Subject: Jet target drone and the rear section of its launcher

We run live training for air defence crews and build most of our own field equipment. We need an unarmed, reusable jet target drone, with the rear section of the bungee rail launcher that it flies from. Crews will first use this section alone, for display and for drill with a cold engine. The front sections, some 7 m more, are a later order and must join on with hand tools.

The aircraft should cruise at 100 m/s for a quarter of an hour, fly safely when it leaves the full rail at 35 m/s, and stand 9 g. It carries 1 kg of training aids in the nose. If the radio link or the supply is lost, the engine must stop and the aircraft must come down by parachute, at no more than 8 m/s with its tank empty.

Two people lift the fuelled aircraft, so 25 kg is the limit. Ready to fly, it must fit a space 2.4 m long and 1.25 m wide. The launcher section must pack within 2 m, and the whole set must stay under 60 kg without fuel.

We stock the rubber cord; fully drawn, it pulls 2.4 kN in all. One person must be able to draw it, using a vehicle's 12 V battery, and to fire from at least 8 m to one side. The launch angle must be adjustable from 6 to 13 degrees. Everything works outdoors, in hot sun, rain and dust, with kerosene about.

We expect to build 60 sets a year. This is a mid-priced product: some will be lost, but most must fly again. Our own sheet-metal and machine shop will make them. It has nobody to lay up laminates, and at this number we won't pay for steel moulds.

The designer's answer:

## What launch and flight ask

I plan for 22.3 kg fuelled (18.3 kg dry, 4 kg of fuel) and a carriage of 8.3 kg, both estimates. Then:

- Launch: 2,400 N / 30.6 kg = 78 m/s², about 8 g.
- Turn: 22.3 kg × 9 g = 1,970 N of lift, 985 N on each wing.
- Leaving the rail: the wing has 0.308 m². At 35 m/s (750 Pa) it needs a lift coefficient of 219 / (750 × 0.308) = 0.95, close to its limit.
- Reaching 35 m/s: this takes 30.6 × 35² / 2 = 18.7 kJ. If the cords' pull falls evenly to nothing over some 8 m, they and the thrust give (1,200 + 200) N × 8 m = 11.2 kJ, or 27 m/s. The front sections must be longer, with cords to match; the cord's measured pull will give the length. They also need a brake for the carriage, which at 35 m/s carries 8.3 × 35² / 2 = 5.1 kJ, far more than its buffers take.

## The main choices

| Question | Taken | Other way | Why it loses |
|---|---|---|---|
| Drawing the cords | 12 V winch | 5:1 hand tackle | 480 N plus friction, over 3.5 m of rope |
| Engine | Nacelle under the belly | Inside the body | Tank and parachute fill the middle, so the hot gas would cross the tailplane and its levers |
| Skins | Formed plastic on frames | Rolled aluminium | Nose and tail curve both ways |
| Stopping the carriage | Hydraulic buffers | Rubber blocks | They throw the carriage back |

## A beam that holds its own cords

Two folded channels and two cover plates, riveted, make a beam 1,730 mm long, 194 wide and 80 deep. The cords run forward from the carriage, round a front roller and back to the winch rope, so their pull closes within the beam. The roller carries twice the pull, 4.8 kN; doublers line the webs there.

The wheels settle the sheet. The aircraft's mass sits about 300 mm above the cords, so launching tips the carriage with some 530 N·m. Over a wheelbase of about 350 mm that is 1.5 kN on a pair, 750 N a wheel, within a 608 bearing's static rating of about 1.37 kN. The wheel's middle is 41.5 mm outside the web, which gives 31 N·m in the flange. If 80 mm of flange share it, two 3.04 mm sheets see 63 MPa acting as one and 126 MPa acting apart. 5052-H32 yields near 190 MPa.

The winch needs 2,400 N × 27 mm = 65 N·m and is rated at 120. A load limiter ends the draw at 2.4 kN.

## Letting go from a distance

A hardened hook holds a roller on the carriage's rear bar. Its pivot stands 2 mm above the bar, so the pull keeps it shut. With friction of 0.3 on the 16 mm pivot, opening takes (2,400 × 2 + 0.3 × 2,400 × 8) / 64 mm = 165 N, plus the spring. I allow 250 N, and the actuator gives 500. A pin locks the hook until the engine is to start.

The aircraft rests in slots that open forward; two rubber detents hold 600 N against a thrust of 200 N. The rear launch bar ends 4 mm inside each side frame, so it passes between the front horns. Should the drill stops described below be left off, the loaded carriage reaches an estimated 8.5 m/s on this section. The aircraft runs on, so the two buffers take 8.3 × 8.5² / 2 = 300 J of the 780 J they can.

## The low engine's price

200 N of thrust runs 203 mm below the body's axis and lifts the nose. A nozzle canted 10° down leaves an estimated 17 N·m. The elevators answer with 0.070 m² × 750 Pa × 0.55 × 0.73 m = 21 N·m at 35 m/s. That margin is thin.

The elevators turn whole, close to their centre of lift. At 100 m/s each asks about 0.035 m² × 6,125 Pa × 0.5 × 4.4 mm = 0.5 N·m. An aileron at full throw asks about 0.178 m × (0.075 m)² × 6,125 Pa × 0.2 = 1.2 N·m. The servos give 0.8 N·m continuously and 2.5 at peak, so full aileron is for short inputs.

In the sun, 140 mm of printed tail grows about 0.6 mm more than the aluminium shaft for 50 K. Lever and bush stand 1.2 mm apart.

## Wing bending, from skin to keel

At 9 g about 500 N acts 149 mm outside the socket rib: 75 N·m. The spar's 22 × 3.04 mm root has 245 mm³, so 305 MPa, before the wing's own weight eases it. 5052 would yield; 7075-T6 reaches about 500. The 22 × 2 mm joiner tube takes 225 N·m at the keel rails on 577 mm³: 390 MPa, the higher of the two.

## Coming down

A 9 m² parachute gives √(180 N / (0.5 × 1.225 × 9 × 0.8)) = 6.4 m/s. Its bridle pulls on the wing joiner. A servo frees the hatch, and a sprung pilot chute tips it up into the air stream. At a friction of 0.3 the finger needs 60 N × 0.3 × 24 mm = 0.43 N·m. At 100 m/s, suction on the lid may put 120 N more on it, another 0.9 N·m; the servo peaks at 2.5. The parachute guard has its own battery and acts when supply or signal fails; the fuel valves shut without power.

## How the pieces are made at 60 sets a year

| Pieces | Material | Process and what it asks |
|---|---|---|
| Beam, foot | 5052-H32 | Laser, fold, then rivet the beam and weld the foot; inside radius equals thickness |
| Carriage frames, cross members, drill stops | 6061-T6 | Laser from plate; threads in the edges; a milled groove in each stop |
| Keel rails, spars, joiner | 7075-T6 | Laser or cut tube; no bends |
| Legs, lugs, winch plate | S235 | Cut and welded, or folded; coated last |
| Latch hook | C45 | Laser, ream, harden the catching face |
| Body and wing skins | PC-ABS | Vacuum formed in open halves, then routed |
| Tail surfaces, fairings, parachute box | PA12 | Powder printed; hollows need a way out |
| Frames, outer ribs | Plywood | Laser; slots locate the parts |
| Tank | HDPE | Rotationally moulded; draft, even wall |
| Wheels, front roller | PA6 | Turned, with bearing seats |

Engine, winch, servos, buffers, actuator, autopilot, batteries and parachute are bought. Nothing needs laminating or a steel mould: board and aluminium will do. But forming, printing and tank moulding lie outside the buyer's shop; whether they may be ordered out is to be asked.

## Wires and fuel

A key switch parts both battery packs. Each of the four flight servos has its own fuse on the power board. The tail servos' leads pass the tank in side ducts; all four part at plugs, in the wing roots and at the tail joint. Fuel runs from the tank through air trap, filter, pump and two valves to the engine.

## Building and field work

The beam is riveted first; winch, roller and latch follow. The carriage is built aside and runs on from the front; the drill stops then tie it to the latch, and the leg lugs close the track. In the body, frames and keel rails are bonded before the shells. The tail linkage is finished in the open, then its shells close round it.

Batteries and electronics come out through two belly covers, fuel units through the parachute hatch, and the tank through the open tail. One screw frees each wing; its servo plug parts at the root. To add rail sections, the drill stops, leg lugs and front roller are unscrewed.

## Against the brief

The model below has none of the changes asked for here. The nose's own cover holds up its release; the rail's length, the carriage brake, the release's interlock and a guard under the engine hold up the first flight.

| Target | Verdict |
|---|---|
| 2.4 × 1.25 m | Met: 2.13 m with the probe, 1.10 m |
| Launcher within 2 m | Met: 1.81 m with the cords off |
| 25 kg fuelled | Not certain: 22.3 kg estimated, but the set's sum below runs 7 kg over its estimate; the aircraft's share must be worked out |
| Set under 60 kg dry | Met on estimate: 46 kg; a piece-by-piece sum runs nearer 53, so weigh the first |
| 6 to 13° | The foot gives 5 to 15°; at 6° the legs splay some 50°; their toothed locks and their grip on the ground are to be tested |
| Display and drill on this section | Met with the drill stops on: the carriage stays when the hook opens |
| 2.4 kN, one person, 12 V | Met on this section: 65 N·m of the winch's rated 120, by hand switch; the full rail's longer draw is still to be worked out |
| Fire from 8 m | Met: 10 m lead |
| 1 kg of training aids | Met only for dense aids: they must pass a 68 × 38 mm window, with about 100 mm of room ahead; they replace balance plates. That takes 1,000 g / 258 cm³ = 3.9 g/cm³. A wider window gains little, as the nose tapers ahead of it, so the nose needs a belly cover of its own, sized to the buyer's aids |
| 9 g | To be tested; joiner at 390 MPa |
| Safe at 35 m/s | Not met on estimate: 7 m of front sections give only some 27 m/s; at 35 m/s lift and pitch margins are thin and to be tested; if they fall short, wing chord and elevators must grow |
| 15 min at 100 m/s | Not shown, and to be tested; 4 kg allows 4.4 g/s, about half of what 200 N engines burn at full thrust. Work out drag and fuel flow at 100 m/s, and size the tank to them |
| 8 m/s descent | 6.4 m/s calculated; to be tested, once the opening pull at 100 m/s on bridle and joiner is worked out |
| Most fly again | Not shown: the landing may cost the engine, see below |
| Lost link or supply | Provided for; to be tested |
| Front sections | Lugs are ready; length and carriage brake are still open; at the same mean force 35 m/s takes 18.7 kJ / 1,400 N = 13 m, so the buyer must be asked for a longer rail; the joint is to be tested with the next section |
| Sun, rain, dust, kerosene | To be tested |
| Middle price | Not costed |

Two hazards stay open. This section alone can't launch a flight: a shot at full draw throws the aircraft off at 8.5 m/s, or gives an empty carriage 30.6 × 8.5² / 2 = 1,100 J, more than the buffers take. So two red drill stops tie the carriage's rear bar to the latch cheeks; they add 0.2 kg. A groove in each fits over its cheek, so that it can't slip off sideways. Stops that the bar met only after the hook had opened would take 2 × 2.4 = 4.8 kN, as the pull would come on suddenly, and the aircraft could jump out of its detents. A screw in each stop, tightened to 2 N·m before the draw, therefore clamps the bar against the cheek and leaves no play, against the hook's 0.8: the pull lies on the stops from the draw on, and the hook opens without load. The screw presses with some 2 N·m / (0.2 × 5 mm) = 2 kN, so at a friction of 0.15 on cheek and bar a stop takes 2 × 0.15 × 2,000 = 600 N to lift; with its screw loose it would come off by hand. If one stop has to take all 2.4 kN, its bridge, counted without the groove's sides, sees 2,400 × 31 / 1,074 + 2,400 / 248 = 79 MPa, and 6061-T6 yields near 240. The stops must come off only with the leg lugs, so their screws have pinned sockets. One key stays in our shop, and the crews' only key is to be chained to the next rail section. Nothing forces a crew to put the stops back with the lugs, so the release needs an interlock with both before the front sections go out. Even then each drill must begin with a look at them and an upward pull on each. And nacelle and fins hang lowest, so they meet the ground first; both unscrew for replacement. But 18.3 × 6.4² / 2 = 375 J over the 23 mm between nacelle and engine means 16 kN, and more because the engine straps' ears stand only some 3 mm inside the nacelle, so a crushable skid or an air bag must go underneath.

design.py (build123d, millimetres) builds the pieces and their assembly, and ends with product, the parts list, where each made piece names the folder of its shop programs. Part 1 of 6:

FILE: design.py
"""Unarmed jet target drone on the rear section of its bungee rail launcher."""

import functools
import math

from build123d import *


# Stock thicknesses
T_FOIL, T_COWL, T_SEAM, T_SHEET, T_STEEL, T_PLATE, T_RIB, T_FRAME, T_BAR, T_BLOCK, T_WEDGE = 0.46, 1.21, 1.9, 3.04, 3.42, 4.76, 6.35, 7.94, 9.53, 12.7, 15.88
PLY, PLY_TRAY, PLY_SPAR = 6, 4, 3
CLEAR = {3: 3.4, 4: 4.5, 5: 5.5, 6: 6.6, 8: 9, 10: 11}  # clearance holes
PILOT, TAPPING_CLEAR = 2.3, 3.2  # for 2.9 tapping screws
CLINCH_HOLE, CLINCH_D = 5.4, 7.9  # M4 self-clinching nut

# Beam: x along the rail from its rear end, z up from its underside
RAIL_HEIGHT, ELEVATION, ELEVATION_MIN, ELEVATION_MAX = 144, 12.5, 5, 15
BEAM_L, BEAM_H, FLANGE_Y, WEB_Y = 1730, 80, 97, 50
WEB_IN, GRIP = WEB_Y - T_SHEET, 2 * T_SHEET
RIVET_D, RIVET_HOLE, RIVET_Y, RIVET_PITCH = 4, 4.1, 68, 50
RIVET_X = [x for x in range(25, 1600, RIVET_PITCH) if x != 175]
SCREW_ROWS = (18, 62)
DOUBLER_SCREWS = [(1570, 40)] + [(x, z) for x in (1572, 1620, 1668, 1716) for z in SCREW_ROWS]
SPRING_ROD = (105, 22)
MOUNT_X = 137
LATCH_SCREWS, MOUNT_SCREWS = [(14, 40), (SPRING_ROD[0], BEAM_H - SPRING_ROD[1])] + [(46, z) for z in SCREW_ROWS], [(MOUNT_X, z) for z in SCREW_ROWS]
LINER_Z, LINER_Y = (8, 72), WEB_IN - T_PLATE  # plates inside the webs
AXLE_SHIM = 0.5  # latch and roller go into the riveted beam with play, which shims picked to suit then take up
LATCH_Y, AXLE_Y = LINER_Y - T_FOIL, LINER_Y - AXLE_SHIM
TRUSS_X, TRUSS_PITCH, TRUSS_Y, TRUSS_BAR = (320, 1620), 100, 48, 12  # windows in the bottom plate
ROLLER_AT, ROLLER_D, ROLLER_RIM_D, ROLLER_W, ROLLER_RIM_W, ROLLER_BORE, ROLLER_AXLE_D = (1700, 40), 90, 102, 76, 5, 25, 12  # its tread stands 5 proud of both plates
ROLLER_NOTCH, HOOK_NOTCH = (1645, 82), (64, 14)  # where each ends, and its width
LUG_X, LUG_Y, LUG_SCREW_X, LUG_SCREW_Y, WEDGE_Y, WEDGE_NOSE = (1622, 1730), (54, 96), (1636, 1670, 1704), 86, 56, 1630

# Rear foot and legs
FOOT_PIVOT, FOOT_CLAMP_R, FOOT_X, FOOT_DEPTH = (27, -50), 67, (5, 125), 76
FOOT_RIVETS = [(x, y) for x in (20, 65, 110) for y in (-31, 31)]
FOOT_CHEEK = [(28, T_PLATE), (165, T_PLATE), (147, 152), (4, 122)]
SHOE_X, SHOE_W, STAKE_D = (14, 196), 240, 14
LEG_PIVOT, LEG_LEAN, LEG_Y, LEG_SIDE, LEG_WALL, LEG_TOP, LEG_L, LEG_HOLE = (1726, 104), 2, 104, 20, 2, 14, 628.2, 10.5
CROSS_FOOT_L, CROSS_FOOT_DROP, CLAMP_DROP, BOSS_D, BOSS_L = 160, 545, 568, 14, 12
SLIDER_SIDE, SLIDER_L, PAD_SIDE, PAD_STAKE = 15, 240, 32, 30
ROSETTE_D, ROSETTE_T, ROSETTE_TEETH = 27, 6, 60

# Winch and cord block
WINCH_AT, WINCH_FOOT, WINCH_BOLTS, WINCH_TOP, DRUM_R = (210, -95), (38, 68), 8, -35, 27
WINCH_PLATE_X, WINCH_PLATE_W, WINCH_LIP, FAIRLEAD_Z, FAIRLEAD_PITCH = (158, 309), 170, 52, -63, 100
CONTACTOR_X, LIMITER_X, WINCH_WINDOW = (30, 100), (175, 245), (104, 100)
BLOCK_AT, BLOCK_TILT, BLOCK_TRAVEL = (1350, 0, 178), 28, 700
EYE_D, EYE_RIM, BLOCK_L, BLOCK_W = 24, 26, 62, 68
BLOCK_SCREWS = [(x, z) for x in (24, 50) for z in (-19, 19)]
YOKE_X, YOKE_EAR, YOKE_SPOOL, SPOOL_D, CORD_D = (12, 112), 28, (98, -14), 22, 20

# Latch
LATCH_BAR, LATCH_BAR_D, HOOK_PIVOT, HOOK_PIN_D, HOOK_SWING, HOOK_PLAY, HOOK_END_PLAY = (28, 102), 12, (-20, 104), 16, 25, 0.8, 1
HOOK_STOP_R, SAFETY_PIN, SAFETY_PIN_D, SAFETY_PIN_L, LATCH_ROD_D = 42, (-22, 36), 10, 110, 12
HOOK_SPRING, HOOK_HEEL, CATCH_ROLLER = (0, SPRING_ROD[1]), 5.5, (24, 9.8)  # track roller RSTO 8, on the latch bar
HOOK_FACE, HOOK_FLOOR = LATCH_BAR[0] + CATCH_ROLLER[0] / 2 + HOOK_PLAY, LATCH_BAR[1] - CATCH_ROLLER[0] / 2 - 1
HOOK_OUTLINE = [(-36, 120), (-8, 120), (10, HOOK_FLOOR), (HOOK_FACE, HOOK_FLOOR), (HOOK_FACE, 109), (46, 109), (60, 90), (54, 75), (18, 59), (HOOK_HEEL, 51), (HOOK_HEEL, 16),
                (-26, 16), (-36, 28)]
RELEASE_Z, RELEASE_STROKE, RELEASE_MOTOR, RELEASE_TUBE, RELEASE_ROD_D = BEAM_H / 2, 25, (28, 70), (16, 90), 8  # diameter and length

# Carriage, at the rear of the rail
SIDE_Y = 105
SIDE_OUT = SIDE_Y + T_FRAME
REAR_SEAT, FRONT_SEAT, REAR_PIN_D, FRONT_PIN_D = (132, 318), (590, 286), 12, 10
SIDE_OUTLINE = [(84, 47), (440, 47), (460, 28), (548, 28), (552, 105), (584, 236), (608, 272), (608, 281), (592, 302), (556, 296), (405, 272), (215, 262),
                (192, 284), (156, 311), (156, 344), (108, 346), (86, 258), (88, 230), (88, 145)]
SIDE_WINDOWS = [[(116, 222), (116, 145), (190, 145)], [(132, 229), (207, 147), (272, 229)], [(224, 145), (288, 224), (288, 145)],
                [(320, 226), (320, 145), (392, 145)], [(336, 229), (407, 147), (468, 229)], [(423, 145), (486, 226), (486, 145)],
                [(190, 110), (190, 64), (230, 64)], [(202, 114), (243, 66), (276, 114)], [(258, 64), (288, 109), (288, 64)],
                [(318, 110), (318, 64), (358, 64)], [(330, 114), (371, 66), (402, 114)], [(386, 64), (416, 109), (416, 64)]]
WHEEL_D, WHEEL_W, WHEEL_STANDOFF, WHEEL_PLAY, GUIDE_PLAY, WHEEL_X = 30, 11, 10, 0.8, 0.5, (175, 532)
WHEEL_Z = (BEAM_H + WHEEL_D / 2, BEAM_H - GRIP - WHEEL_D / 2 - WHEEL_PLAY)
GUIDE_X, GUIDE_Y, GUIDE_BLOCK_Z, GUIDE_WINDOW, GUIDE_SCREW = (130, 460), FLANGE_Y + WHEEL_D / 2 + GUIDE_PLAY, 92, (38, 62, 106), 27
DECK_Z, REAR_DECK, FRONT_DECK = 119, (86, 176), (355, 555)
REAR_DECK_SCREWS, FRONT_DECK_SCREWS = (97, 165), (366, 434, 540)
TOW_Y, TOW_SPOOL, TOW_SPOOL_D, TOW_DEPTH, TOW_SCREW_X = 22, (658, 112), 16, 22, (100, 162, 370, 455, 540)
BUFFER_Y, BUFFER_Z, BUFFER_D, BUFFER_X, BUFFER_STROKE, BUTTON_D, BUTTON_L = 64, 100, 24, (435, 550), 40, 12, 10
BUFFER_SEAT, BUFFER_BLOCK_W, BUFFER_SCREW_Y, BUFFER_NUT = 510, 48, 17.5, (30, 8)
STROKE = WEDGE_NOSE - BUFFER_X[1] - BUTTON_L
CHANNEL_W, CHANNEL_H, CHANNEL_WALL = 22, 12, 2
TOP_BAR_X, TOP_BAR_Z, TOP_BAR_SCREWS = (86, 582), 244, (98, 180, 260, 420, 495, 570)
POST_X, POST_Z, POST_SCREWS = (303, 507), (54, 232), (66, 104, 150, 200)
STUB_X, STUB_Z, STUB_SCREWS = 101, (140, 232), (156, 210)
CORNER_X, CORNER_Z, CORNER_SCREWS = 541, (30, 80), (37, 73)
SEAT_X, SEAT_Z, SEAT_SCREWS, BAR_Y = (111, 156), (296, 342), [(119, 334), (140, 304)], 101
STAY_KNEE, STAY_TOP, STAY_W = (45, 260), (110, 297), 15
DETENT_D, DETENT_L, DETENT_ANGLE = 18, 12, 62  # together they hold 600 N, over three times what the thrust asks

# Body: x forward from the nose, so negative along the body, z up from its axis
NOSE_AT, INCIDENCE = (1675, 444), 0.5
BODY_R, SKIN, TIP_X, PAN_X, CONE_X = 102.5, 2, -18, -815, -1622
BORE_R, SEAM = BODY_R - SKIN, 0.12  # each formed edge stands back by the seam
NOSE = [(TIP_X, 18), (-45, 37), (-105, 64), (-170, 81), (-235, 91), (-320, 99), (-430, BODY_R)]
TAIL = [(-1646, BODY_R), (-1720, 98.2), (-1770, 92), (-1820, 84), (-1875, 72), (-1930, 54), (-1970, 35), (-1992, 16), (-2000, 0)]
NOSE_SLOPE, PROBE_D, PROBE_L = 39, 6, 130
HATCH, BAY_HATCH, HATCH_GAP = (-945, 260, 150, 15), (-504.5, 505, 152, 20), 0.8  # middle, length, width, corner
STRAP_X, STRAP_ARC = (-430, -1600), 26
SEAM_SCREWS = [(-900 - 88 * k, 4.5) for k in range(6)]  # x, and degrees above the seam
PAN_SCREWS = [(x, -7.5) for x in (-828, -1076, -1408)]
LUG_SCREWS = [(x, -45) for x in (-894, -1553)]
RING_X, CONE_SCREW_X, CONE_SCREW_ANGLES = (-1600, -1644), -1634, range(45, 405, 60)
NOSE_FRAME_X, RING_FRAME_X, TANK_FRAME_X, SADDLE_X = -255, (-523, -760), (-1136, -1473), -1600  # rear faces
FRAME_WEB, DUCT_AT, DUCT_D, LEAD_DUCT_D = 16, (60, -48), 26, 12
T_LAP, LAP_W, NOSE_LAP_X, TAIL_LAP_X, PAN_LAP_W, T_PAN_LAP = 1.5, 16, -52, -1975, 24, 0.91  # strips behind the seams
KEEL_Y, KEEL_X, KEEL_Z, KEEL_LAP = 20, (-745, -1600), (-95, -62), -79
KEEL_OUT = KEEL_Y + T_SHEET
PYLON_X, PYLON_BOTTOM = (-1152, -1368), -143
TANK_R, TANK_Z, TANK_WALL, TANK_BOSS_R, TANK_BOSS_L, TANK_NECK_D, TANK_DRAFT = 76, 17, 3, 40, 20, 25, 1.2
TANK_L, TANK_FLAT, TANK_PLAY, TANK_PAD, RETAINER_R, RETAINER_SCREW_Y = 326, 31, 1.5, (114, 14), 69, 86
TRAY_Z, TRAY_W, FUEL_TRAY_X, FUEL_TRAY_W = -24, 140, (-790, -1045), 130
BAY_SCREW_X, LEDGE_Y, T_LEDGE, LEDGE_BOSS, LEDGE_PLAY = (-275, -510, -530, -747), (70, 84), 2.5, (12, 8), 1
WEIGHT_PLATE, WEIGHT_PLATES, WEIGHT_Z, WEIGHT_BOLT_Y, CARRIER_SCREW_Y, NOSE_DUCT = (64, 34), 6, -48, 16, 46, (55, 18)
BOARD_AT, BOARD_L, BOARD_W, BOARD_T, BOARD_INSET, BOARD_LIFT = (-587, 0), 100, 70, 1.6, 5, 12
BOARD_PLUGS = {"pack": (40, -16), "autopilot": (-43, -7), "stop valve": (-20, -28), **{f"servo {k + 1}": (-30 + 12 * k, 29) for k in range(5)}}
ECU_AT, RADIO_AT, PILOT_AT, GUARD_AT, PAD = (-464, -35), (-464, 38), (-700, 0), (-715, 48), (60, 36, 3)
SWITCH_AT, SWITCH_D, SWITCH_L, SWITCH_NUT = (-470, -23), 19, 26, (22, 3)  # on the left
PUMP_AT, VALVE_AT, TRAP_AT, FILTER_AT = (-875, -38), ((-955, -42), (-1012, -42)), (-965, 30), (-855, 30)
FILLER_AT, FILLER_D, VENT_AT = (-840, -90), 10, (-900, -32)  # x, and degrees from the seam
SERVO_PACK, ENGINE_PACK, PACK_REAR, PACK_Y, PACK_STRAP_W = (96, 47, 25), (135, 44, 28), -400, 8, 20
BAFFLE_X, BAFFLE_Z, BAFFLE_LIP = (-1372, -1208), -100, 12
SHIELD_X, SHIELD_ARC, T_MAT = (-1376, -1615), 50, 2

BOX_WALL, BOX_FLOOR, BOX_SEAT, BOX_LEDGE, BOX_RIM, BOX_RIM_X, BOX_RIM_W = 1.6, -4, 5, 8, 5, (-813.5, -1128), 164
SCREW_BOSS_D, SCREW_BOSS_L, SHELF = 8, 8, 7
SPOOL_AT, BRIDLE_SPOOL_D, SPOOL_NOTCH, HATCH_OPEN, LID_THROW = (-1088, 90), 28, (58, 42, 6.5), 25, 300
LID = (HATCH[0] + HATCH_GAP / 2, HATCH[1] - HATCH_GAP, *HATCH[2:])  # with twice the gap behind, where it tips
HORN_OUTLINE = [(-1056, KEEL_Z[1]), (SPOOL_AT[0] + 11, SPOOL_AT[1] + 6.5), (SPOOL_AT[0] - 11, SPOOL_AT[1] + 6.5), (-1112, -24), (-1128, KEEL_Z[1])]
PILOT_CHUTE_AT, PILOT_CHUTE = (-885, 89), (80, 24)
LATCH_SERVO_AT, FINGER_SWING, FINGER_PLAY, BRIDLE_AT = (-803, 62), 80, 0.5, (-1061, 15.5)
BRACKET_Y, BRACKET_LOW, BRACKET_T, BRACKET_SCREWS = (-22, 42), 32, 3, [(-29, 46), (49, 46)]
LID_SCREWS = [(x, a) for x in (-835, -935, -1055) for a in (77, 103)]
BOX_SCREWS, CHOCK_SCREWS = [(-1120, 66), (-1120, 114)], [(-1182, 66), (-1182, 114)]

# Engine and nacelle
ENGINE_Z, ENGINE_R, ENGINE_X = -203, 60, -1120
ENGINE_STRAP_X, ENGINE_STRAP_W, ENGINE_BOLT_Z, ENGINE_EAR_TOP, T_STRAP = (-1245, -1325), 24, -135, -128, 0.76
STRAP_GAP, DRAW_BOLT_Z, STRAP_PAD, ENGINE_BEAD, NOZZLE_CANT = 3, ENGINE_Z - 69, (20, 6, 10), (3, 1.5), 10
NACELLE_R, NACELLE_X, NACELLE_BOLT_X, NACELLE_BOLT_Z, NACELLE_TAB_TOP = 83, (-1130, -1390), (-1175, -1352), -110, -103
INTAKE_R, INTAKE_X, EXHAUST_R, COWL_LAP, COWL_SCREW_ANGLES = 52, -1088, 44, 16, (30, 150, 270)

# Wing: s along the span, in a plane that rises by the dihedral
WING_Z, DIHEDRAL, WING_LE, CHORD_0, TAPER, WING_THICK, WING_UPPER = -87, 1.5, -990, 352, 0.262, 0.12, 0.62
ROOT_S, CAP_S, TIP_S, WING_SKIN, EDGE_T, GLUE_LINE = 135, 540, 550, 1.5, 1.2, 0.16
FAIRING = [(28, 0, 34, 1.75), (70, 0, 42, 1.75), (92, 0, 28, 1.7), (105, 0, 14, 1.28), (120, 0, 4, 1.06), (ROOT_S, 0, 0, 1)]  # s, more in front, more behind, swell
JOINER_AT, JOINER_D, JOINER_WALL, SOCKET_D, SOCKET_WALL, JOINER_Y, LOCK_Y = (-1075, -77), 22, 2, 25, 1.4, 240, 190
DRAG_ROD_AT, DRAG_ROD_D, DRAG_ROD_Y = (-1230, -80), 8, 233.5
AILERON_S, AILERON_AXIS, AILERON_GAP, COVE, AILERON_WIRE_D, THROW = (320, 500), (-1160, 2), 0.8, 2, 3, 20
RIB_S, RIB_T, SPAR_X, WIRE_X = (ROOT_S, 234, AILERON_S[0] - T_RIB, AILERON_S[1], 534), (T_PLATE, T_PLATE, T_RIB, PLY, PLY), -1115, -1040
SPAR_ROOT, SPAR_LAP, WING_NOSE_L, REAR_SPAR_X, KNUCKLE, WIRE_SINK = (-7, 15), (8, 3, 3), 11, -1149, (3.2, 12, 6), 7
COVER_X, COVER_S, COVER_TOP, COVER_T, COVER_GAP, COVER_SCREW_X = (-1024, -1108), (288, 350), -8, 2, 0.3, (-1031, -1100)
TIP_SCREWS, LUG_PLATE_Y = ((-1041, 2.5), (-1145, 1.5)), 98.1

# Tail
TAIL_Z, TAIL_LE, TAIL_CHORD, TAIL_THICK, TAILPLANE_Y, FIN_Y, ELEVATOR_Y, ELEVATOR_TIP_CHORD = -10, -1750, 196, 0.11, 130, 150, (171.2, 415), 92
FIN_THICK, FIN_TOP, FIN_FOOT = 0.08, (74, -1834, 139), (-226, -1871, 100)  # height, leading edge, chord
BLEND_Y, BLEND_TURN, BLEND = 94, 14, [(-6, 17, 10, 2), (3, 8, 5, 1.5), (11, 2.5, 2, 1.17), (22, 0, 1, 1)]  # at the root: how far out, more in front, more behind, swell
SHAFT_X, SHAFT_D, SHAFT_Y, SHAFT_PIN_Y, BUSH_D, BUSH_L, BUSH_FLANGE, LEVER_BAY = -1792, 10, (18, 286), 200, 12, 10, (18, 1), (30, -1815)
FIN_SCREW_X, BULKHEAD_X, BULKHEAD_R, BULKHEAD_PCD, TAIL_FRAME_R, PRINT_WALL = (-1815, -1868), -1656, 98, 180, (92, 100.2), 1.3

# Standard servo, 40 x 20 with holes at 48 x 10, and its linkage
SERVO_BODY, SERVO_OFFSET, SERVO_HOLES, SERVO_LUG, SERVO_DEPTH = (40, 20), 10, (48, 10), 2.5, 27
ARM_R, ARM_FACE, ARM_T, ROD_L, EYE_W = 24, 17, 3, 85, 6
SERVO_PLATE_Y = LEVER_BAY[0] - T_BAR + ARM_FACE

RAIL = Pos(0, 0, RAIL_HEIGHT) * Rot(0, -ELEVATION, 0)
ON_RAIL = Pos(NOSE_AT[0], 0, NOSE_AT[1]) * Rot(0, -INCIDENCE, 0)
AIR = RAIL * ON_RAIL
BLOCK = Pos(BLOCK_AT) * Rot(0, -BLOCK_TILT, 0)
SIDES = (-1, 1)  # right, left
WING = {s: AIR * Pos(0, 0, WING_Z) * Rot(s * DIHEDRAL, 0, 0) for s in SIDES}
X, Y, Z = Vector(1, 0, 0), Vector(0, 1, 0), Vector(0, 0, 1)
LOW = (Align.CENTER, Align.CENTER, Align.MIN)
CORNER = (Align.MIN, Align.MIN)
CUT = Mode.SUBTRACT


def moved(frame, point):
    return (frame * Pos(point)).position


def seen(frame, point):
    """A point (x, z) of that frame, as (x, z) in the one outside it."""
    p = moved(frame, (point[0], 0, point[1]))
    return p.X, p.Z


def polar(centre, radius, angle):
    return centre[0] + radius * math.cos(math.radians(angle)), centre[1] + radius * math.sin(math.radians(angle))


def radial(angle):
    """Outward from the body's axis; 0 is to the left, 90 up."""
    return Vector(0, *polar((0, 0), 1, angle))


FOOT_CLAMP = polar(FOOT_PIVOT, FOOT_CLAMP_R, 0)
HOOK_STOP = polar(HOOK_PIVOT, HOOK_STOP_R, -90)
DETENT_AT = polar(REAR_SEAT, (REAR_PIN_D + DETENT_D) / 2, DETENT_ANGLE)
REAR_LUG, FRONT_LUG = (seen(ON_RAIL.inverse(), seat) for seat in (REAR_SEAT, FRONT_SEAT))


# Shapes that several pieces share

def span(a, b, c, d):
    """A rectangle from a to b across and c to d up."""
    return Pos((a + b) / 2, (c + d) / 2) * Face.make_rect(abs(b - a), abs(d - c))


def discs(d, points):
    return [Pos(p) * Face(Wire.make_circle(d / 2)) for p in points]


def rounded(points, radius):
    face = Face(Wire.make_polygon([Vector(p) for p in points]))
    face = face if face.normal_at().Z > 0 else Face(Wire.make_polygon([Vector(p) for p in points[::-1]]))
    return face.fillet_2d(radius, face.vertices()) if radius else face


def block(x, y, z):
    """A box between two values on each axis."""
    return Solid.make_box(*(abs(b - a) for a, b in (x, y, z)), Plane((min(x), min(y), min(z))))


def rod(d, start, way, length):
    return Solid.make_cylinder(d / 2, length, Plane(start, z_dir=way))


def turned(points):
    """The solid of a profile (radius, z) about Z."""
    return Solid.revolve(Plane.XZ * rounded(points, 0), 360, Axis.Z)


def walk(runs, thickness):
    """Where each run of a bent strip starts, and its heading. A run is a flat length, or (angle, inside radius); the metal lies to the left."""
    here, heading, stations = Vector(), 0, []
    for run in runs:
        stations.append((here, heading))
        ahead, left = X.rotate(Axis.Z, heading), Y.rotate(Axis.Z, heading)
        if isinstance(run, tuple):
            arm = left * (run[1] + thickness if run[0] > 0 else -run[1])
            here, heading = here + arm - arm.rotate(Axis.Z, run[0]), heading + run[0]
        else:
            here += ahead * run
    return stations + [(here, heading)]


def bent(runs, thickness):
    """The section of a bent strip."""
    stations, faces = walk(runs, thickness), ([], [])
    off = lambda station, lift: station[0] + Y.rotate(Axis.Z, station[1]) * lift
    for run, a, b in zip(runs, stations, stations[1:]):
        for edges, lift in zip(faces, (0, thickness)):
            p, q = off(a, lift), off(b, lift)
            edges.append(Edge.make_tangent_arc(p, X.rotate(Axis.Z, a[1]), q) if isinstance(run, tuple) else Edge.make_line(p, q))
    ends = [Edge.make_line(off(s, 0), off(s, thickness)) for s in (stations[0], stations[-1])]
    return Face(Wire(faces[0] + faces[1] + ends))


def folded(plane, runs, thickness, width):
    """A bent strip that starts at the plane's origin and reaches along its normal."""
    return Solid.extrude(plane * bent(runs, thickness), plane.z_dir * width)


def strip_on_arc(radius, thickness, middle, arc, x):
    """Plane and runs of a strip rolled about the body's axis; its outside has that radius."""
    start = middle - arc / 2
    return Plane(X * x + radial(start) * radius, x_dir=radial(start + 90), z_dir=X), [(arc, radius - thickness)]


def ear_root(radius, thickness, ear_y):
    """Where a band of that inside radius turns into an upright ear, that far from the middle: the angle from the horizontal, and the ear's foot's height over the axis."""
    reach, flat = radius + 3 * thickness, 2 * thickness
    turn = math.acos((ear_y + 3 * thickness) / math.hypot(reach, flat)) - math.atan2(flat, reach)
    return math.degrees(turn), reach * math.sin(turn) + flat * math.cos(turn)


def strap_with_ears(radius, thickness, ear_y, ear_top, x, lower=None):
    """Plane and runs of a band about the engine's axis, with upright ears against the pylon; with lower = (y, z) it is the left half, and ends there in an ear below."""
    knee, (angle, foot) = 2 * thickness, ear_root(radius, thickness, ear_y)
    ear = ear_top - ENGINE_Z - foot
    arc, last, end = 180 + 2 * angle, angle, ear
    if lower:
        last, foot = ear_root(radius, thickness, lower[0])
        arc, end = angle + last, ENGINE_Z - lower[1] - foot
    return Plane((x, ear_y, ear_top), x_dir=-Z, z_dir=X), [ear, (angle, knee), knee, (-arc, radius), knee, (last, knee), end]


def fair_curve(points, tangents):
    return Edge.make_spline([Vector(p) for p in points], tangents, scale=False)


def inset_curve(points, tangents, inset):
    """Points on the spline through those, moved toward the axis by inset."""
    line = fair_curve(points, tangents)
    return [line @ (k / 24) + (line % (k / 24)).rotate(Axis.Z, 90) * inset for k in range(25)] if inset else [Vector(p) for p in points]


NOSE_TANGENTS, TAIL_TANGENTS = [X.rotate(Axis.Z, 180 - NOSE_SLOPE), -X], [-X, -Y]


def hull_outline(inset, end):
    """Half the outline of the body from the nose tip back to end; an inside one runs on past the tip."""
    points = inset_curve(NOSE, NOSE_TANGENTS, inset)
    front = points[0] - NOSE_TANGENTS[0] * 8 * bool(inset)
    corners = [points[-1], Vector(end, BODY_R - inset), Vector(end, 0), Vector(front.X, 0), front] + [points[0]] * bool(inset)
    return Face(Wire([fair_curve(points, NOSE_TANGENTS)] + [Edge.make_line(a, b) for a, b in zip(corners, corners[1:])]))


@functools.cache
def half_shell(end, side):
    """The skin above (1) or below (-1) the seam."""
    outside = Solid.revolve(hull_outline(0, end), 180, Axis.X)
    room = Solid.revolve(hull_outline(SKIN, end - 5), 360, Axis.X).rotate(Axis.X, -90)
    shell = (outside - room) & block((TIP_X - SEAM, end + SEAM), (-BODY_R - 1, BODY_R + 1), (SEAM, BODY_R + 1))
    return shell if side > 0 else shell.rotate(Axis.X, 180)


def nose_room(inset):
    """The room inside the front of the body, that far under its outside."""
    return Solid.revolve(hull_outline(inset, PAN_X), 360, Axis.X).rotate(Axis.X, 90)


def tail_outline(inset, front):
    points = inset_curve(TAIL, TAIL_TANGENTS, inset)
    corners = [points[-1], Vector(front, 0), Vector(front, BODY_R - inset), points[0]]
    return Face(Wire([fair_curve(points, TAIL_TANGENTS)] + [Edge.make_line(a, b) for a, b in zip(corners, corners[1:])]))


def hull_radius(x):
    line = fair_curve(NOSE, NOSE_TANGENTS)
    return min((line @ (k / 800) for k in range(801)), key=lambda p: abs(p.X - x)).Y if x > NOSE[-1][0] else BODY_R


def hatch_outline(hatch, less=0):
    x, length, width, corner = hatch
    face = span(x - length / 2 + less, x + length / 2 - less, less - width / 2, width / 2 - less)
    return face.fillet_2d(corner - less, face.vertices())


def skin_holes(d, screws, depth=12):
    return [rod(d, X * x + radial(a) * (BODY_R + 1), -radial(a), depth + 1) for x, a in screws]


def screw_bosses(screws):
    return [rod(SCREW_BOSS_D, X * x + radial(a) * (BORE_R - 1), -radial(a), SCREW_BOSS_L - 1) for x, a in screws]


def both_sides(screws):
    return [(x, 180 - a) for x, a in screws] + list(screws)


def foil_height(u, chord, share):
    """Height of a four-digit aerofoil's face at the fraction u of its chord; share is its greatest height over the chord."""
    return 10 * share * chord * (0.2969 * math.sqrt(u) - 0.126 * u - 0.3516 * u ** 2 + 0.2843 * u ** 3 - 0.1036 * u ** 4) + u * EDGE_T / 2


def foil_face(nose, chord, share, inset=0, end=1):
    """Points along the upper face from the leading edge back; a negative share gives the lower face."""
    sign, points = math.copysign(1, share), []
    for k in range(13):
        u = end * (1 - math.cos(k * math.pi / 24))
        at = lambda v: Vector(nose - v * chord, foil_height(v, chord, abs(share)))
        inward = (at(u + 1e-5) - at(u)).normalized().rotate(Axis.Z, 90) if k else -X
        p = at(u) + inward * inset
        points.append(Vector(p.X, sign * p.Y))
    return points


def foil_curve(points):
    """A spline whose parameter runs evenly through the points, so that lofts between aerofoils don't twist."""
    ways = [Vector(0, (points[1] - points[0]).Y), 1.5 * (points[-1] - points[-2]) - 0.5 * (points[-2] - points[-3])]
    return Edge.make_spline(points, ways, parameters=list(range(len(points))), scale=False)


def foil(nose, chord, upper, lower, inset=0, end=1):
    top, bottom = foil_face(nose, chord, upper, inset, end), foil_face(nose, chord, -lower, inset, end)
    return Face(Wire([foil_curve(top), Edge.make_line(top[-1], bottom[-1]), foil_curve(bottom)]))


def across(y):
    """The plane of a section at that place on the span: its x is x, its y is z."""
    return Plane.XZ.offset(-y)


def lofted(sections, ruled=True):
    return Solid.make_loft([s.outer_wire() for s in sections], ruled)


def chord_at(s):
    return CHORD_0 - TAPER * s


SHARE = {1: WING_THICK * WING_UPPER, -1: WING_THICK * (1 - WING_UPPER)}


def wing_height(s, x, face):
    return face * foil_height((WING_LE - x) / chord_at(s), chord_at(s), SHARE[face])


def wing_foil(s, inset=0, end=1):
    return foil(WING_LE, chord_at(s), SHARE[1], SHARE[-1], inset, end)


def under_skin(s, face, depth=6):
    """The room under one wing skin, carried on past the chord plane with draft."""
    points = foil_face(WING_LE, chord_at(s), face * SHARE[face], WING_SKIN)
    corners = [points[-1], points[-1] + Vector(-8, -face * 1.2), Vector(points[-1].X - 10, -face * depth), Vector(points[0].X + 0.3, -face * depth), points[0]]
    return Face(Wire([foil_curve(points)] + [Edge.make_line(a, b) for a, b in zip(corners, corners[1:])]))


def in_wing(point, s):
    """Where a line across the body at (x, z) passes the wing's section at s."""
    return point[0], (point[1] - WING_Z) / math.cos(math.radians(DIHEDRAL)) - s * math.tan(math.radians(DIHEDRAL))


def tail_foil(chord=TAIL_CHORD, inset=0, end=1):
    return foil(TAIL_LE, chord, TAIL_THICK / 2, TAIL_THICK / 2, inset, end)


def cell(nose, chord, share, start, end, wall=PRINT_WALL):
    """A hollow in a symmetric aerofoil between two fractions of its chord."""
    top = [(nose - u * chord, foil_height(u, chord, share) - wall) for u in (start + (end - start) * f for f in (0, 0.1, 0.25, 0.45, 0.7, 1))]
    return rounded(top + [(x, -z) for x, z in top[::-1]], 0)


def servo_holes(x=0, y=0):
    return [(x + SERVO_OFFSET + i * SERVO_HOLES[0] / 2, y + j * SERVO_HOLES[1] / 2) for i in SIDES for j in SIDES]


def servo_pocket(x=0, y=0):
    return Pos(x + SERVO_OFFSET, y) * Face.make_rect(SERVO_BODY[0] + 0.6, SERVO_BODY[1] + 0.6)


# Beam

WINCH_HOLES = [(WINCH_AT[0] + i * WINCH_FOOT[0], j * WINCH_FOOT[1]) for i in SIDES for j in SIDES]
COVER_RIVETS = [(x, j * RIVET_Y) for j in SIDES for x in RIVET_X]
LUG_HOLES = [(x, j * LUG_SCREW_Y) for j in SIDES for x in LUG_SCREW_X]
CONTACTOR_HOLES, LIMITER_HOLES = [(x, 0) for x in CONTACTOR_X], [(x, 0) for x in LIMITER_X]
FLANGE_FLAT = FLANGE_Y - WEB_Y - T_SHEET
CHANNEL_BENDS = Plane((0, FLANGE_Y, BEAM_H - T_SHEET), x_dir=-Y, z_dir=X), [FLANGE_FLAT, (90, T_SHEET), BEAM_H - 6 * T_SHEET, (90, T_SHEET), FLANGE_FLAT]
CHANNEL_FLANGE_HOLES = ([(RIVET_HOLE, x, RIVET_Y) for x in RIVET_X] + [(CLEAR[5], x, LUG_SCREW_Y) for x in LUG_SCREW_X]
                        + [(CLEAR[8], x, y) for x, y in WINCH_HOLES if y > 0])
CHANNEL_WEB_HOLES = [(CLEAR[5], *p) for p in DOUBLER_SCREWS + LATCH_SCREWS + MOUNT_SCREWS + [SPRING_ROD]] + [(CLEAR[8], *ROLLER_AT)]


def make_beam_channel():
    with BuildPart() as part:
        add(folded(*CHANNEL_BENDS, T_SHEET, BEAM_L))
        add([rod(d, (x, y, 0), Z, BEAM_H) for d, x, y in CHANNEL_FLANGE_HOLES], mode=CUT)
        add([rod(d, (x, WEB_IN - 1, z), Y, T_SHEET + 2) for d, x, z in CHANNEL_WEB_HOLES], mode=CUT)
    return part.part


def cover_outline():
    with BuildSketch() as sketch:
        add(span(0, BEAM_L, -FLANGE_Y, FLANGE_Y))
        with Locations((BEAM_L, 0)):
            RectangleRounded(2 * (BEAM_L - ROLLER_NOTCH[0]), ROLLER_NOTCH[1], 8, mode=CUT)
        add(discs(RIVET_HOLE, COVER_RIVETS) + discs(CLEAR[5], LUG_HOLES), mode=CUT)
    return sketch.sketch


def make_top_plate():
    with BuildPart() as part:
        with BuildSketch():
            add(cover_outline())
            RectangleRounded(2 * HOOK_NOTCH[0], HOOK_NOTCH[1], 4, mode=CUT)
        extrude(amount=T_SHEET)
    return part.part


def truss_windows():
    """Triangles that point left and right in turn, with diagonals between them."""
    half = TRUSS_PITCH - TRUSS_BAR / 2 * math.hypot(1, TRUSS_PITCH / (2 * TRUSS_Y))
    tip = TRUSS_Y * (2 * half / TRUSS_PITCH - 1)
    return [rounded([(x - half, j * TRUSS_Y), (x + half, j * TRUSS_Y), (x, -j * tip)], 4)
            for k, x in enumerate(range(TRUSS_X[0] + TRUSS_PITCH, TRUSS_X[1], TRUSS_PITCH)) for j in [SIDES[k % 2]]]


def make_bottom_plate():
    with BuildPart() as part:
        with BuildSketch():
            add(cover_outline())
            add(truss_windows(), mode=CUT)
            with Locations((MOUNT_X + 10, 0), (LIMITER_X[1] + 45, 0)):  # the first passes the release's lead
                RectangleRounded(34, 2 * TRUSS_Y, 8, mode=CUT)
            add(discs(RIVET_HOLE, FOOT_RIVETS) + discs(CLEAR[8], WINCH_HOLES) + discs(CLINCH_HOLE, CONTACTOR_HOLES + LIMITER_HOLES), mode=CUT)
        extrude(amount=T_SHEET)
    return part.part


def make_doubler():
    """Lines the web at the front, where the roller bears"""
    with BuildPart() as part:
        with BuildSketch():
            add(span(DOUBLER_SCREWS[0][0] - 14, BEAM_L, *LINER_Z))
            fillet(vertices(), 3)
            with Locations((1628, BEAM_H / 2)):
                SlotOverall(84, 24, mode=CUT)
            add(discs(5, DOUBLER_SCREWS) + discs(CLEAR[8], [ROLLER_AT]), mode=CUT)
        extrude(amount=T_PLATE)
    return part.part


BEARING_608, BEARING_6201 = (8, 22, 7), (12, 32, 10)  # bore, outside, width
ROLLER_SEAT = BEARING_6201[1] - 0.1  # tight in the polyamide
ROLLER_FLOAT = 0.8  # behind the left bearing, for the polyamide to swell
ROLLER_SEAT_L = (BEARING_6201[2], BEARING_6201[2] + ROLLER_FLOAT)


def make_roller():
    """Turns the cords at the front, on two 6201 bearings"""
    with BuildPart() as part:
        Cylinder(ROLLER_RIM_D / 2, ROLLER_W, align=LOW)
        add(turned([(ROLLER_D / 2, ROLLER_RIM_W), (ROLLER_RIM_D, ROLLER_RIM_W), (ROLLER_RIM_D, ROLLER_W - ROLLER_RIM_W), (ROLLER_D / 2, ROLLER_W - ROLLER_RIM_W)]), mode=CUT)
        Cylinder(ROLLER_BORE / 2, ROLLER_W, align=LOW, mode=CUT)
        for z, depth in zip((0, ROLLER_W - ROLLER_SEAT_L[1]), ROLLER_SEAT_L):
            with Locations((0, 0, z)):
                Cylinder(ROLLER_SEAT / 2, depth, align=LOW, mode=CUT)
        chamfer([e for e in edges().filter_by(GeomType.CIRCLE) if e.radius > 13 and min(e.center().Z, ROLLER_W - e.center().Z) < 0.1], 0.5)
    return part.part


def sleeve(d, bore, length):
    with BuildPart() as part:
        Cylinder(d / 2, length, align=LOW)
        chamfer(edges().filter_by(GeomType.CIRCLE), 0.3)
        Cylinder(bore / 2, length, align=LOW, mode=CUT)
    return part.part


def tapped_bar(d, length, thread, depth, ends=2):
    """A round bar with a tapped hole in one end or both."""
    with BuildPart() as part:
        Cylinder(d / 2, length, align=LOW)
        chamfer(edges().filter_by(GeomType.CIRCLE), 0.5)
        with Locations(*[Plane.XY.offset(length), Plane(origin=(0, 0, 0), z_dir=-Z)][:ends]):
            add(tapped_hole(thread, depth), mode=CUT)
    return part.part


PITCH = {3: 0.5, 4: 0.7, 5: 0.8, 6: 1, 8: 1.25, 10: 1.5}
CORE = {3: 2.5, 4: 3.3, 5: 4.2, 6: 5, 8: 6.8, 10: 8.5}  # tap drills


def tapped_hole(d, depth):
    """A blind thread from z = 0 down, with the tap drill's hole three pitches deeper."""
    r, floor = CORE[d] / 2, -depth - 3 * PITCH[d]
    return turned([(0, 0), (d / 2, 0), (d / 2, -depth), (r, -depth), (r, floor), (0, floor - 0.6 * r)])


def edge_holes(d, depth, places):
    return [Plane(p, z_dir=way) * tapped_hole(d, depth) for p, way in places]


def make_roller_axle():
    return tapped_bar(ROLLER_AXLE_D - 0.02, 2 * AXLE_Y, 8, 15)


def make_roller_spacer():
    return sleeve(16, 12.2, AXLE_Y - ROLLER_W / 2)


def make_roller_sleeve():
    """Stands between the bearings' inner rings, so that the screws don't clamp through the balls"""
    return sleeve(16, 12.2, ROLLER_W - 2 * BEARING_6201[2])


def make_lug_base():
    with BuildPart() as part:
        with BuildSketch():
            add(span(*LUG_X, *LUG_Y))
            fillet(vertices(), 4)
            add(discs(CLEAR[5], [(x, LUG_SCREW_Y) for x in LUG_SCREW_X]), mode=CUT)
        extrude(amount=T_PLATE)
    return part.part


def make_leg_lug():
    """Carries a leg; its nose stops the carriage's buffer."""
    base = BEAM_H + T_PLATE
    with BuildPart() as part:
        with BuildSketch():
            add(rounded([(WEDGE_NOSE, base), (LEG_PIVOT[0] + 15, base), (LEG_PIVOT[0] + 15, 119), (1708, 119), (WEDGE_NOSE, BUFFER_Z + BUTTON_D / 2)], 0))
            fillet(vertices().filter_by(lambda v: v.Y > 110), 12)
            add(discs(10, [LEG_PIVOT]), mode=CUT)
        extrude(amount=T_WEDGE)
    return part.part


def make_catch_lug():
    """Takes the locking pin of the next rail section."""
    with BuildPart() as part:
        with BuildSketch():
            add(rounded([(1690, -T_PLATE), (1696, -28), (1746, -28), (1746, -T_PLATE)], 0))
            fillet(vertices().filter_by(lambda v: v.Y < -10), 5)
            add(discs(12, [(1733, -16.5)]), mode=CUT)
        extrude(amount=T_WEDGE)
    return part.part


# Foot and legs

FOOT_WALL = FOOT_DEPTH - 2 * T_SHEET
FOOT_BENDS = Plane((FOOT_X[0], -WEB_Y, -FOOT_DEPTH), x_dir=Z, z_dir=-X), [FOOT_WALL, (90, T_SHEET), 2 * WEB_Y - 4 * T_SHEET, (90, T_SHEET), FOOT_WALL]


def quadrant(centre, radius, width, start, end):
    """A curved slot."""
    with BuildSketch() as sketch:
        SlotArc(Edge.make_three_point_arc(*(polar(centre, radius, a) for a in (start, (start + end) / 2, end))), width)
    return sketch.sketch


def foot_slot():
    """The clamp bolt meets its ends at the least and the greatest elevation."""
    play = math.degrees((CLEAR[8] - 8) / 2 / FOOT_CLAMP_R)
    return quadrant(FOOT_PIVOT, FOOT_CLAMP_R, CLEAR[8], ELEVATION - ELEVATION_MAX + play, ELEVATION - ELEVATION_MIN - play)


def make_foot_bracket():
    """Riveted under the beam, between the cheeks"""
    with BuildPart() as part:
        add(folded(*FOOT_BENDS, T_SHEET, FOOT_X[0] - FOOT_X[1]))
        with BuildSketch(Plane.XZ):
            add(foot_slot())
            add(discs(8.3, [FOOT_PIVOT]))
        extrude(amount=WEB_Y, both=True, mode=CUT)
        add([rod(RIVET_HOLE, (*p, 0), -Z, T_SHEET) for p in FOOT_RIVETS] + [rod(CLEAR[4], (*p, 0), -Z, T_SHEET) for p in CONTACTOR_HOLES], mode=CUT)
    return part.part


def make_foot_cheek():
    with BuildPart() as part:
        with BuildSketch():
            add(rounded(FOOT_CHEEK, 0))
            fillet(vertices().filter_by(lambda v: v.Y > 50), 4)
            add(discs(8.3, [seen(RAIL, FOOT_PIVOT), seen(RAIL, FOOT_CLAMP)]), mode=CUT)
        extrude(amount=T_PLATE)
    return part.part


def make_shoe():
    with BuildPart() as part:
        with BuildSketch():
            add(span(*SHOE_X, -SHOE_W / 2, SHOE_W / 2))
            fillet(vertices().group_by(Axis.X)[-1], 35)
            fillet(vertices().group_by(Axis.X)[0], 8)
            add(discs(STAKE_D, [(sum(SHOE_X) / 2, j * (SHOE_W / 2 - 28)) for j in SIDES]), mode=CUT)  # for ground stakes
        extrude(amount=T_PLATE)
    return part.part


def box_tube(side, bottom, top):
    with BuildPart() as part:
        with BuildSketch(Plane.XY.offset(bottom)):
            RectangleRounded(side, side, LEG_WALL + 1)
            RectangleRounded(side - 2 * LEG_WALL, side - 2 * LEG_WALL, 1, mode=CUT)
        extrude(amount=top - bottom)
    return part.part


def make_leg():
    with BuildPart() as part:
        add(box_tube(LEG_SIDE, LEG_TOP - LEG_L, LEG_TOP))
        add([rod(LEG_HOLE, (0, -LEG_SIDE, 0), Y, 2 * LEG_SIDE), rod(CLEAR[8], (0, 0, -CLAMP_DROP), X, LEG_SIDE)], mode=CUT)
    return part.part


def make_cross_foot():
    return box_tube(LEG_SIDE, -CROSS_FOOT_L / 2, CROSS_FOOT_L / 2)


def make_leg_slider():
    """Draws out of the leg to raise the rail"""
    return box_tube(SLIDER_SIDE, 0, SLIDER_L)


def make_leg_pad():
    """In the field it is staked down like the shoe, against the recoil and the 600 N that lift the rail's front at a shot"""
    with BuildPart() as part:
        with BuildSketch():
            add(span(-PAD_STAKE - STAKE_D, PAD_SIDE / 2, -PAD_SIDE / 2, PAD_SIDE / 2))
            fillet(vertices(), 8)
            add(discs(STAKE_D, [(-PAD_STAKE, 0)]) + discs(8, [(0, 0)]), mode=CUT)  # stake and drain
        extrude(amount=T_PLATE)
    return part.part


def make_clamp_boss():
    return sleeve(BOSS_D, 8, BOSS_L)


def make_leg_bush():
    """Stands between the tube's walls, so that the pivot bolt clamps solid steel"""
    return sleeve(BOSS_D, LEG_HOLE, LEG_SIDE - 2 * LEG_WALL)


def make_leg_spacer():
    """Welded to its lug; it carries one of the two serrated plates that lock the leg."""
    return sleeve(20, LEG_HOLE, LEG_Y - 2 * ROSETTE_T - WEDGE_Y - T_WEDGE)


# Winch mount and cord block

WINCH_BENDS = (Plane((WINCH_PLATE_X[0], WINCH_PLATE_W / 2, WINCH_TOP), x_dir=X, z_dir=-Y),
               [WINCH_PLATE_X[1] - WINCH_PLATE_X[0] - 2 * T_STEEL - 0.6, (-90, T_STEEL + 0.6), WINCH_LIP - T_STEEL - 0.6])
ROPE_SLOT = (76, 16)


def make_winch_plate():
    with BuildPart() as part:
        add(folded(*WINCH_BENDS, T_STEEL, WINCH_PLATE_W))
        add([rod(CLEAR[8], (*p, WINCH_TOP), Z, T_STEEL) for p in WINCH_HOLES], mode=CUT)
        with BuildSketch(Plane.XY.offset(WINCH_TOP)):
            with Locations((sum(WINCH_PLATE_X) / 2 - 4, 0)):
                RectangleRounded(*WINCH_WINDOW, 12)
        extrude(amount=T_STEEL, mode=CUT)
        with BuildSketch(Plane.YZ.offset(WINCH_PLATE_X[1])):
            with Locations((0, FAIRLEAD_Z)):
                SlotOverall(*ROPE_SLOT)
            add(discs(CLEAR[6], [(j * FAIRLEAD_PITCH / 2, FAIRLEAD_Z) for j in SIDES]))
        extrude(amount=-T_STEEL, mode=CUT)
    return part.part


def make_winch_spacer():
    return sleeve(18, 8.5, -WINCH_TOP - T_STEEL)


def make_eye_plate():
    with BuildPart() as part:
        with BuildSketch():
            add(rounded([(-EYE_RIM, -17), (8, -BLOCK_W / 2), (BLOCK_L, -BLOCK_W / 2), (BLOCK_L, BLOCK_W / 2), (8, BLOCK_W / 2), (-EYE_RIM, 17)], 0))
            fillet(vertices().filter_by(lambda v: v.X < 10), 18)
            add(discs(EYE_D, [(0, 0)]) + discs(CLEAR[6], BLOCK_SCREWS), mode=CUT)
        extrude(amount=T_PLATE)
    return part.part


YOKE_IN, YOKE_BACK = BLOCK_W / 2 + T_SHEET, T_PLATE / 2
YOKE_FLAT = YOKE_EAR + YOKE_BACK - T_SHEET
YOKE_BENDS = Plane((YOKE_X[0], -YOKE_EAR, YOKE_IN), x_dir=Y, z_dir=X), [YOKE_FLAT, (-90, T_SHEET), BLOCK_W, (-90, T_SHEET), YOKE_FLAT]


def make_yoke():
    with BuildPart() as part:
        add(folded(*YOKE_BENDS, T_SHEET, YOKE_X[1] - YOKE_X[0]))
        add(block((BLOCK_L, YOKE_X[1]), (YOKE_FLAT - YOKE_EAR - 1, 20), (-BLOCK_W, BLOCK_W)), mode=CUT)
        add([rod(CLEAR[6], (x, 0, z), Y, 20) for x, z in BLOCK_SCREWS] + [rod(CLEAR[8], (*YOKE_SPOOL, -BLOCK_W), Z, 2 * BLOCK_W)], mode=CUT)
    return part.part


def make_block_spool():
    return sleeve(SPOOL_D, 8.5, 2 * YOKE_IN)


# Latch

LATCH_END, CHEEK_REAR, CHEEK_TOP = MOUNT_X + 13, -36, 120


def cheek_window():
    return rounded([(28, 28), (LATCH_END - 12, 31), (LATCH_END - 12, 49), (28, 52)], 8)


def make_latch_cheek():
    """Its front edge above the beam is the carriage's rear stop."""
    stop = LATCH_BAR[0] - LATCH_BAR_D / 2
    with BuildPart() as part:
        with BuildSketch():
            add(rounded([(LATCH_END, LINER_Z[0]), (LATCH_END, LINER_Z[1]), (-3, LINER_Z[1]), (-3, 84), (stop, 84), (stop, CHEEK_TOP), (CHEEK_REAR, CHEEK_TOP), (CHEEK_REAR, 22), (-22, LINER_Z[0])], 3))
            add([cheek_window()] + discs(5, LATCH_SCREWS), mode=CUT)
            add(discs(CLEAR[5], MOUNT_SCREWS + [SPRING_ROD, HOOK_STOP]) + discs(CLEAR[8], [HOOK_PIVOT]) + discs(SAFETY_PIN_D + 0.4, [SAFETY_PIN]), mode=CUT)
        extrude(amount=T_PLATE)
    return part.part


DRILL_LEGS, DRILL_Z, DRILL_PLAY, DRILL_SCREW, DRILL_LIFT = (22, 24), (90, 146), 0.1, (5, 25), 60


def make_drill_stop():
    """Reaches over a latch cheek and the carriage's latch bar, so that the carriage stays when the hook opens. Its screw, tightened on the cheek, clamps the bar against it, so that the stop can't be lifted off without the key; drawn before the last turn, with a little play."""
    back, front, (low, top) = CHEEK_REAR - 2, LATCH_BAR[0] + LATCH_BAR_D / 2 + DRILL_PLAY, DRILL_Z
    cheek_front, sleeve_x = LATCH_BAR[0] - LATCH_BAR_D / 2, HOOK_PIVOT[0]
    with BuildPart() as part:
        with BuildSketch():
            add(rounded([(back - DRILL_LEGS[0], low), (back, low), (back, CHEEK_TOP - 4), (sleeve_x + 14, CHEEK_TOP - 4), (sleeve_x + 22, CHEEK_TOP - 10), (front, CHEEK_TOP - 10),
                         (front, low), (front + DRILL_LEGS[1], low), (front + DRILL_LEGS[1], top), (back - DRILL_LEGS[0], top)], 3))
        extrude(amount=T_BAR)
        with BuildSketch(Plane(((CHEEK_REAR + cheek_front) / 2, CHEEK_TOP, T_BAR / 2), x_dir=X, z_dir=-Y)):  # the groove that fits over the cheek; its round ends clear the cheek's corners by 0.3
            SlotOverall(cheek_front - CHEEK_REAR + 3.8, T_PLATE + 0.4)
        extrude(amount=CHEEK_TOP - low, mode=CUT)
        add(rod(DRILL_SCREW[0], (back - DRILL_LEGS[0] - 1, LATCH_BAR[1], T_BAR / 2), X, DRILL_LEGS[0] + 2), mode=CUT)
    return part.part


def make_latch_shim():
    with BuildPart() as part:
        with BuildSketch():
            add(span(0, LATCH_END, *LINER_Z))
            fillet(vertices(), 6)
            add([cheek_window()] + discs(CLEAR[6], LATCH_SCREWS + MOUNT_SCREWS + [SPRING_ROD]), mode=CUT)
        extrude(amount=T_FOIL)
    return part.part


MOUNT_THREAD, MOUNT_HOLES = 13, [((j * LATCH_Y, z - RELEASE_Z, T_BAR / 2), X * j) for j in SIDES for z in SCREW_ROWS]


def make_release_mount():
    """Holds the release actuator by its threaded tube, between the latch's cheeks."""
    half = LINER_Z[1] - RELEASE_Z - 3
    with BuildPart() as part:
        with BuildSketch():
            Rectangle(2 * LATCH_Y, 2 * half)
            with Locations((-LATCH_Y, 0), (LATCH_Y, 0)):
                RectangleRounded(48, 30, 8, mode=CUT)
            with Locations((0, -half), (0, half)):
                RectangleRounded(36, 22, 10, mode=CUT)
            Circle(RELEASE_TUBE[0] / 2 + 0.25, mode=CUT)
        extrude(amount=T_BAR)
        add(edge_holes(5, MOUNT_THREAD, MOUNT_HOLES), mode=CUT)
    return part.part


def make_latch_hook():
    """The pivot stands 2 above the bar, so the cords' pull keeps it shut; with a dry pivot 250 N on its heel open it, and the actuator has 500. The carriage rides its ramp down."""
    play = math.degrees(0.3 / HOOK_STOP_R)
    with BuildPart() as part:
        with BuildSketch():
            add(rounded(HOOK_OUTLINE, 2))
            add(quadrant(HOOK_PIVOT, HOOK_STOP_R, LATCH_ROD_D + 0.6, -90 + play, -90 + HOOK_SWING - play), mode=CUT)
            add(discs(HOOK_PIN_D, [HOOK_PIVOT]) + discs(SAFETY_PIN_D + 0.4, [SAFETY_PIN]) + discs(5, [HOOK_SPRING]), mode=CUT)
        extrude(amount=T_BAR)
    return part.part


def make_latch_pin():
    return tapped_bar(HOOK_PIN_D - 0.15, 2 * LATCH_Y, 8, 15)


def make_latch_sleeve():
    return sleeve(22, 16.5, LATCH_Y - (T_BAR + HOOK_END_PLAY) / 2)


LOOP_GROOVE_D, LOOP_GROOVE_W = 10.6, 2  # keeps the spring's loop in the middle


def make_latch_rod():
    with BuildPart() as part:
        add(tapped_bar(LATCH_ROD_D, 2 * LATCH_Y, 5, 13))
        with BuildSketch(Plane.XZ):
            with Locations((LATCH_ROD_D / 2, LATCH_Y)):
                Rectangle(LATCH_ROD_D - LOOP_GROOVE_D, LOOP_GROOVE_W)
        revolve(axis=Axis.Z, mode=CUT)
    return part.part


def coil(d, wire, length):
    with BuildPart() as part:
        Cylinder(d / 2, length, align=LOW)
        Cylinder(d / 2 - wire, length, align=LOW, mode=CUT)
    return part.part

LATCH_SPRING_X, LATCH_SPRING = (HOOK_SPRING[0] + 6.5, SPRING_ROD[0] - LATCH_ROD_D / 2), (12, 1.2)


def make_latch_spring():
    return coil(*LATCH_SPRING, LATCH_SPRING_X[1] - LATCH_SPRING_X[0])


# Carriage

DECK_MID, GUIDE_MID = DECK_Z + T_BLOCK / 2, GUIDE_BLOCK_Z + T_BLOCK / 2
UNDER_WHEEL_X = (WHEEL_X[0], (POST_X[1] + CORNER_X) / 2)  # the front one's screw ends between two posts
WHEEL_HOLES = [hole for xs in zip(WHEEL_X, UNDER_WHEEL_X) for hole in zip(xs, WHEEL_Z)]
DECK_HOLES = [(x, DECK_MID) for x in REAR_DECK_SCREWS + FRONT_DECK_SCREWS]
GUIDE_HOLES = [(x + i * GUIDE_SCREW, GUIDE_MID) for x in GUIDE_X for i in SIDES]
STIFFENER_HOLES = [(x, TOP_BAR_Z) for x in TOP_BAR_SCREWS] + [(x, z) for x in POST_X for z in POST_SCREWS] + [(STUB_X, z) for z in STUB_SCREWS] + [(CORNER_X, z) for z in CORNER_SCREWS]


def seat(centre, d, slack):
    """A slot for a launch pin, open forward."""
    return Pos(centre[0] - d / 2 - slack, centre[1] + 0.2) * SlotOverall(60, d + 0.4, align=(Align.MIN, Align.CENTER), mode=Mode.PRIVATE)
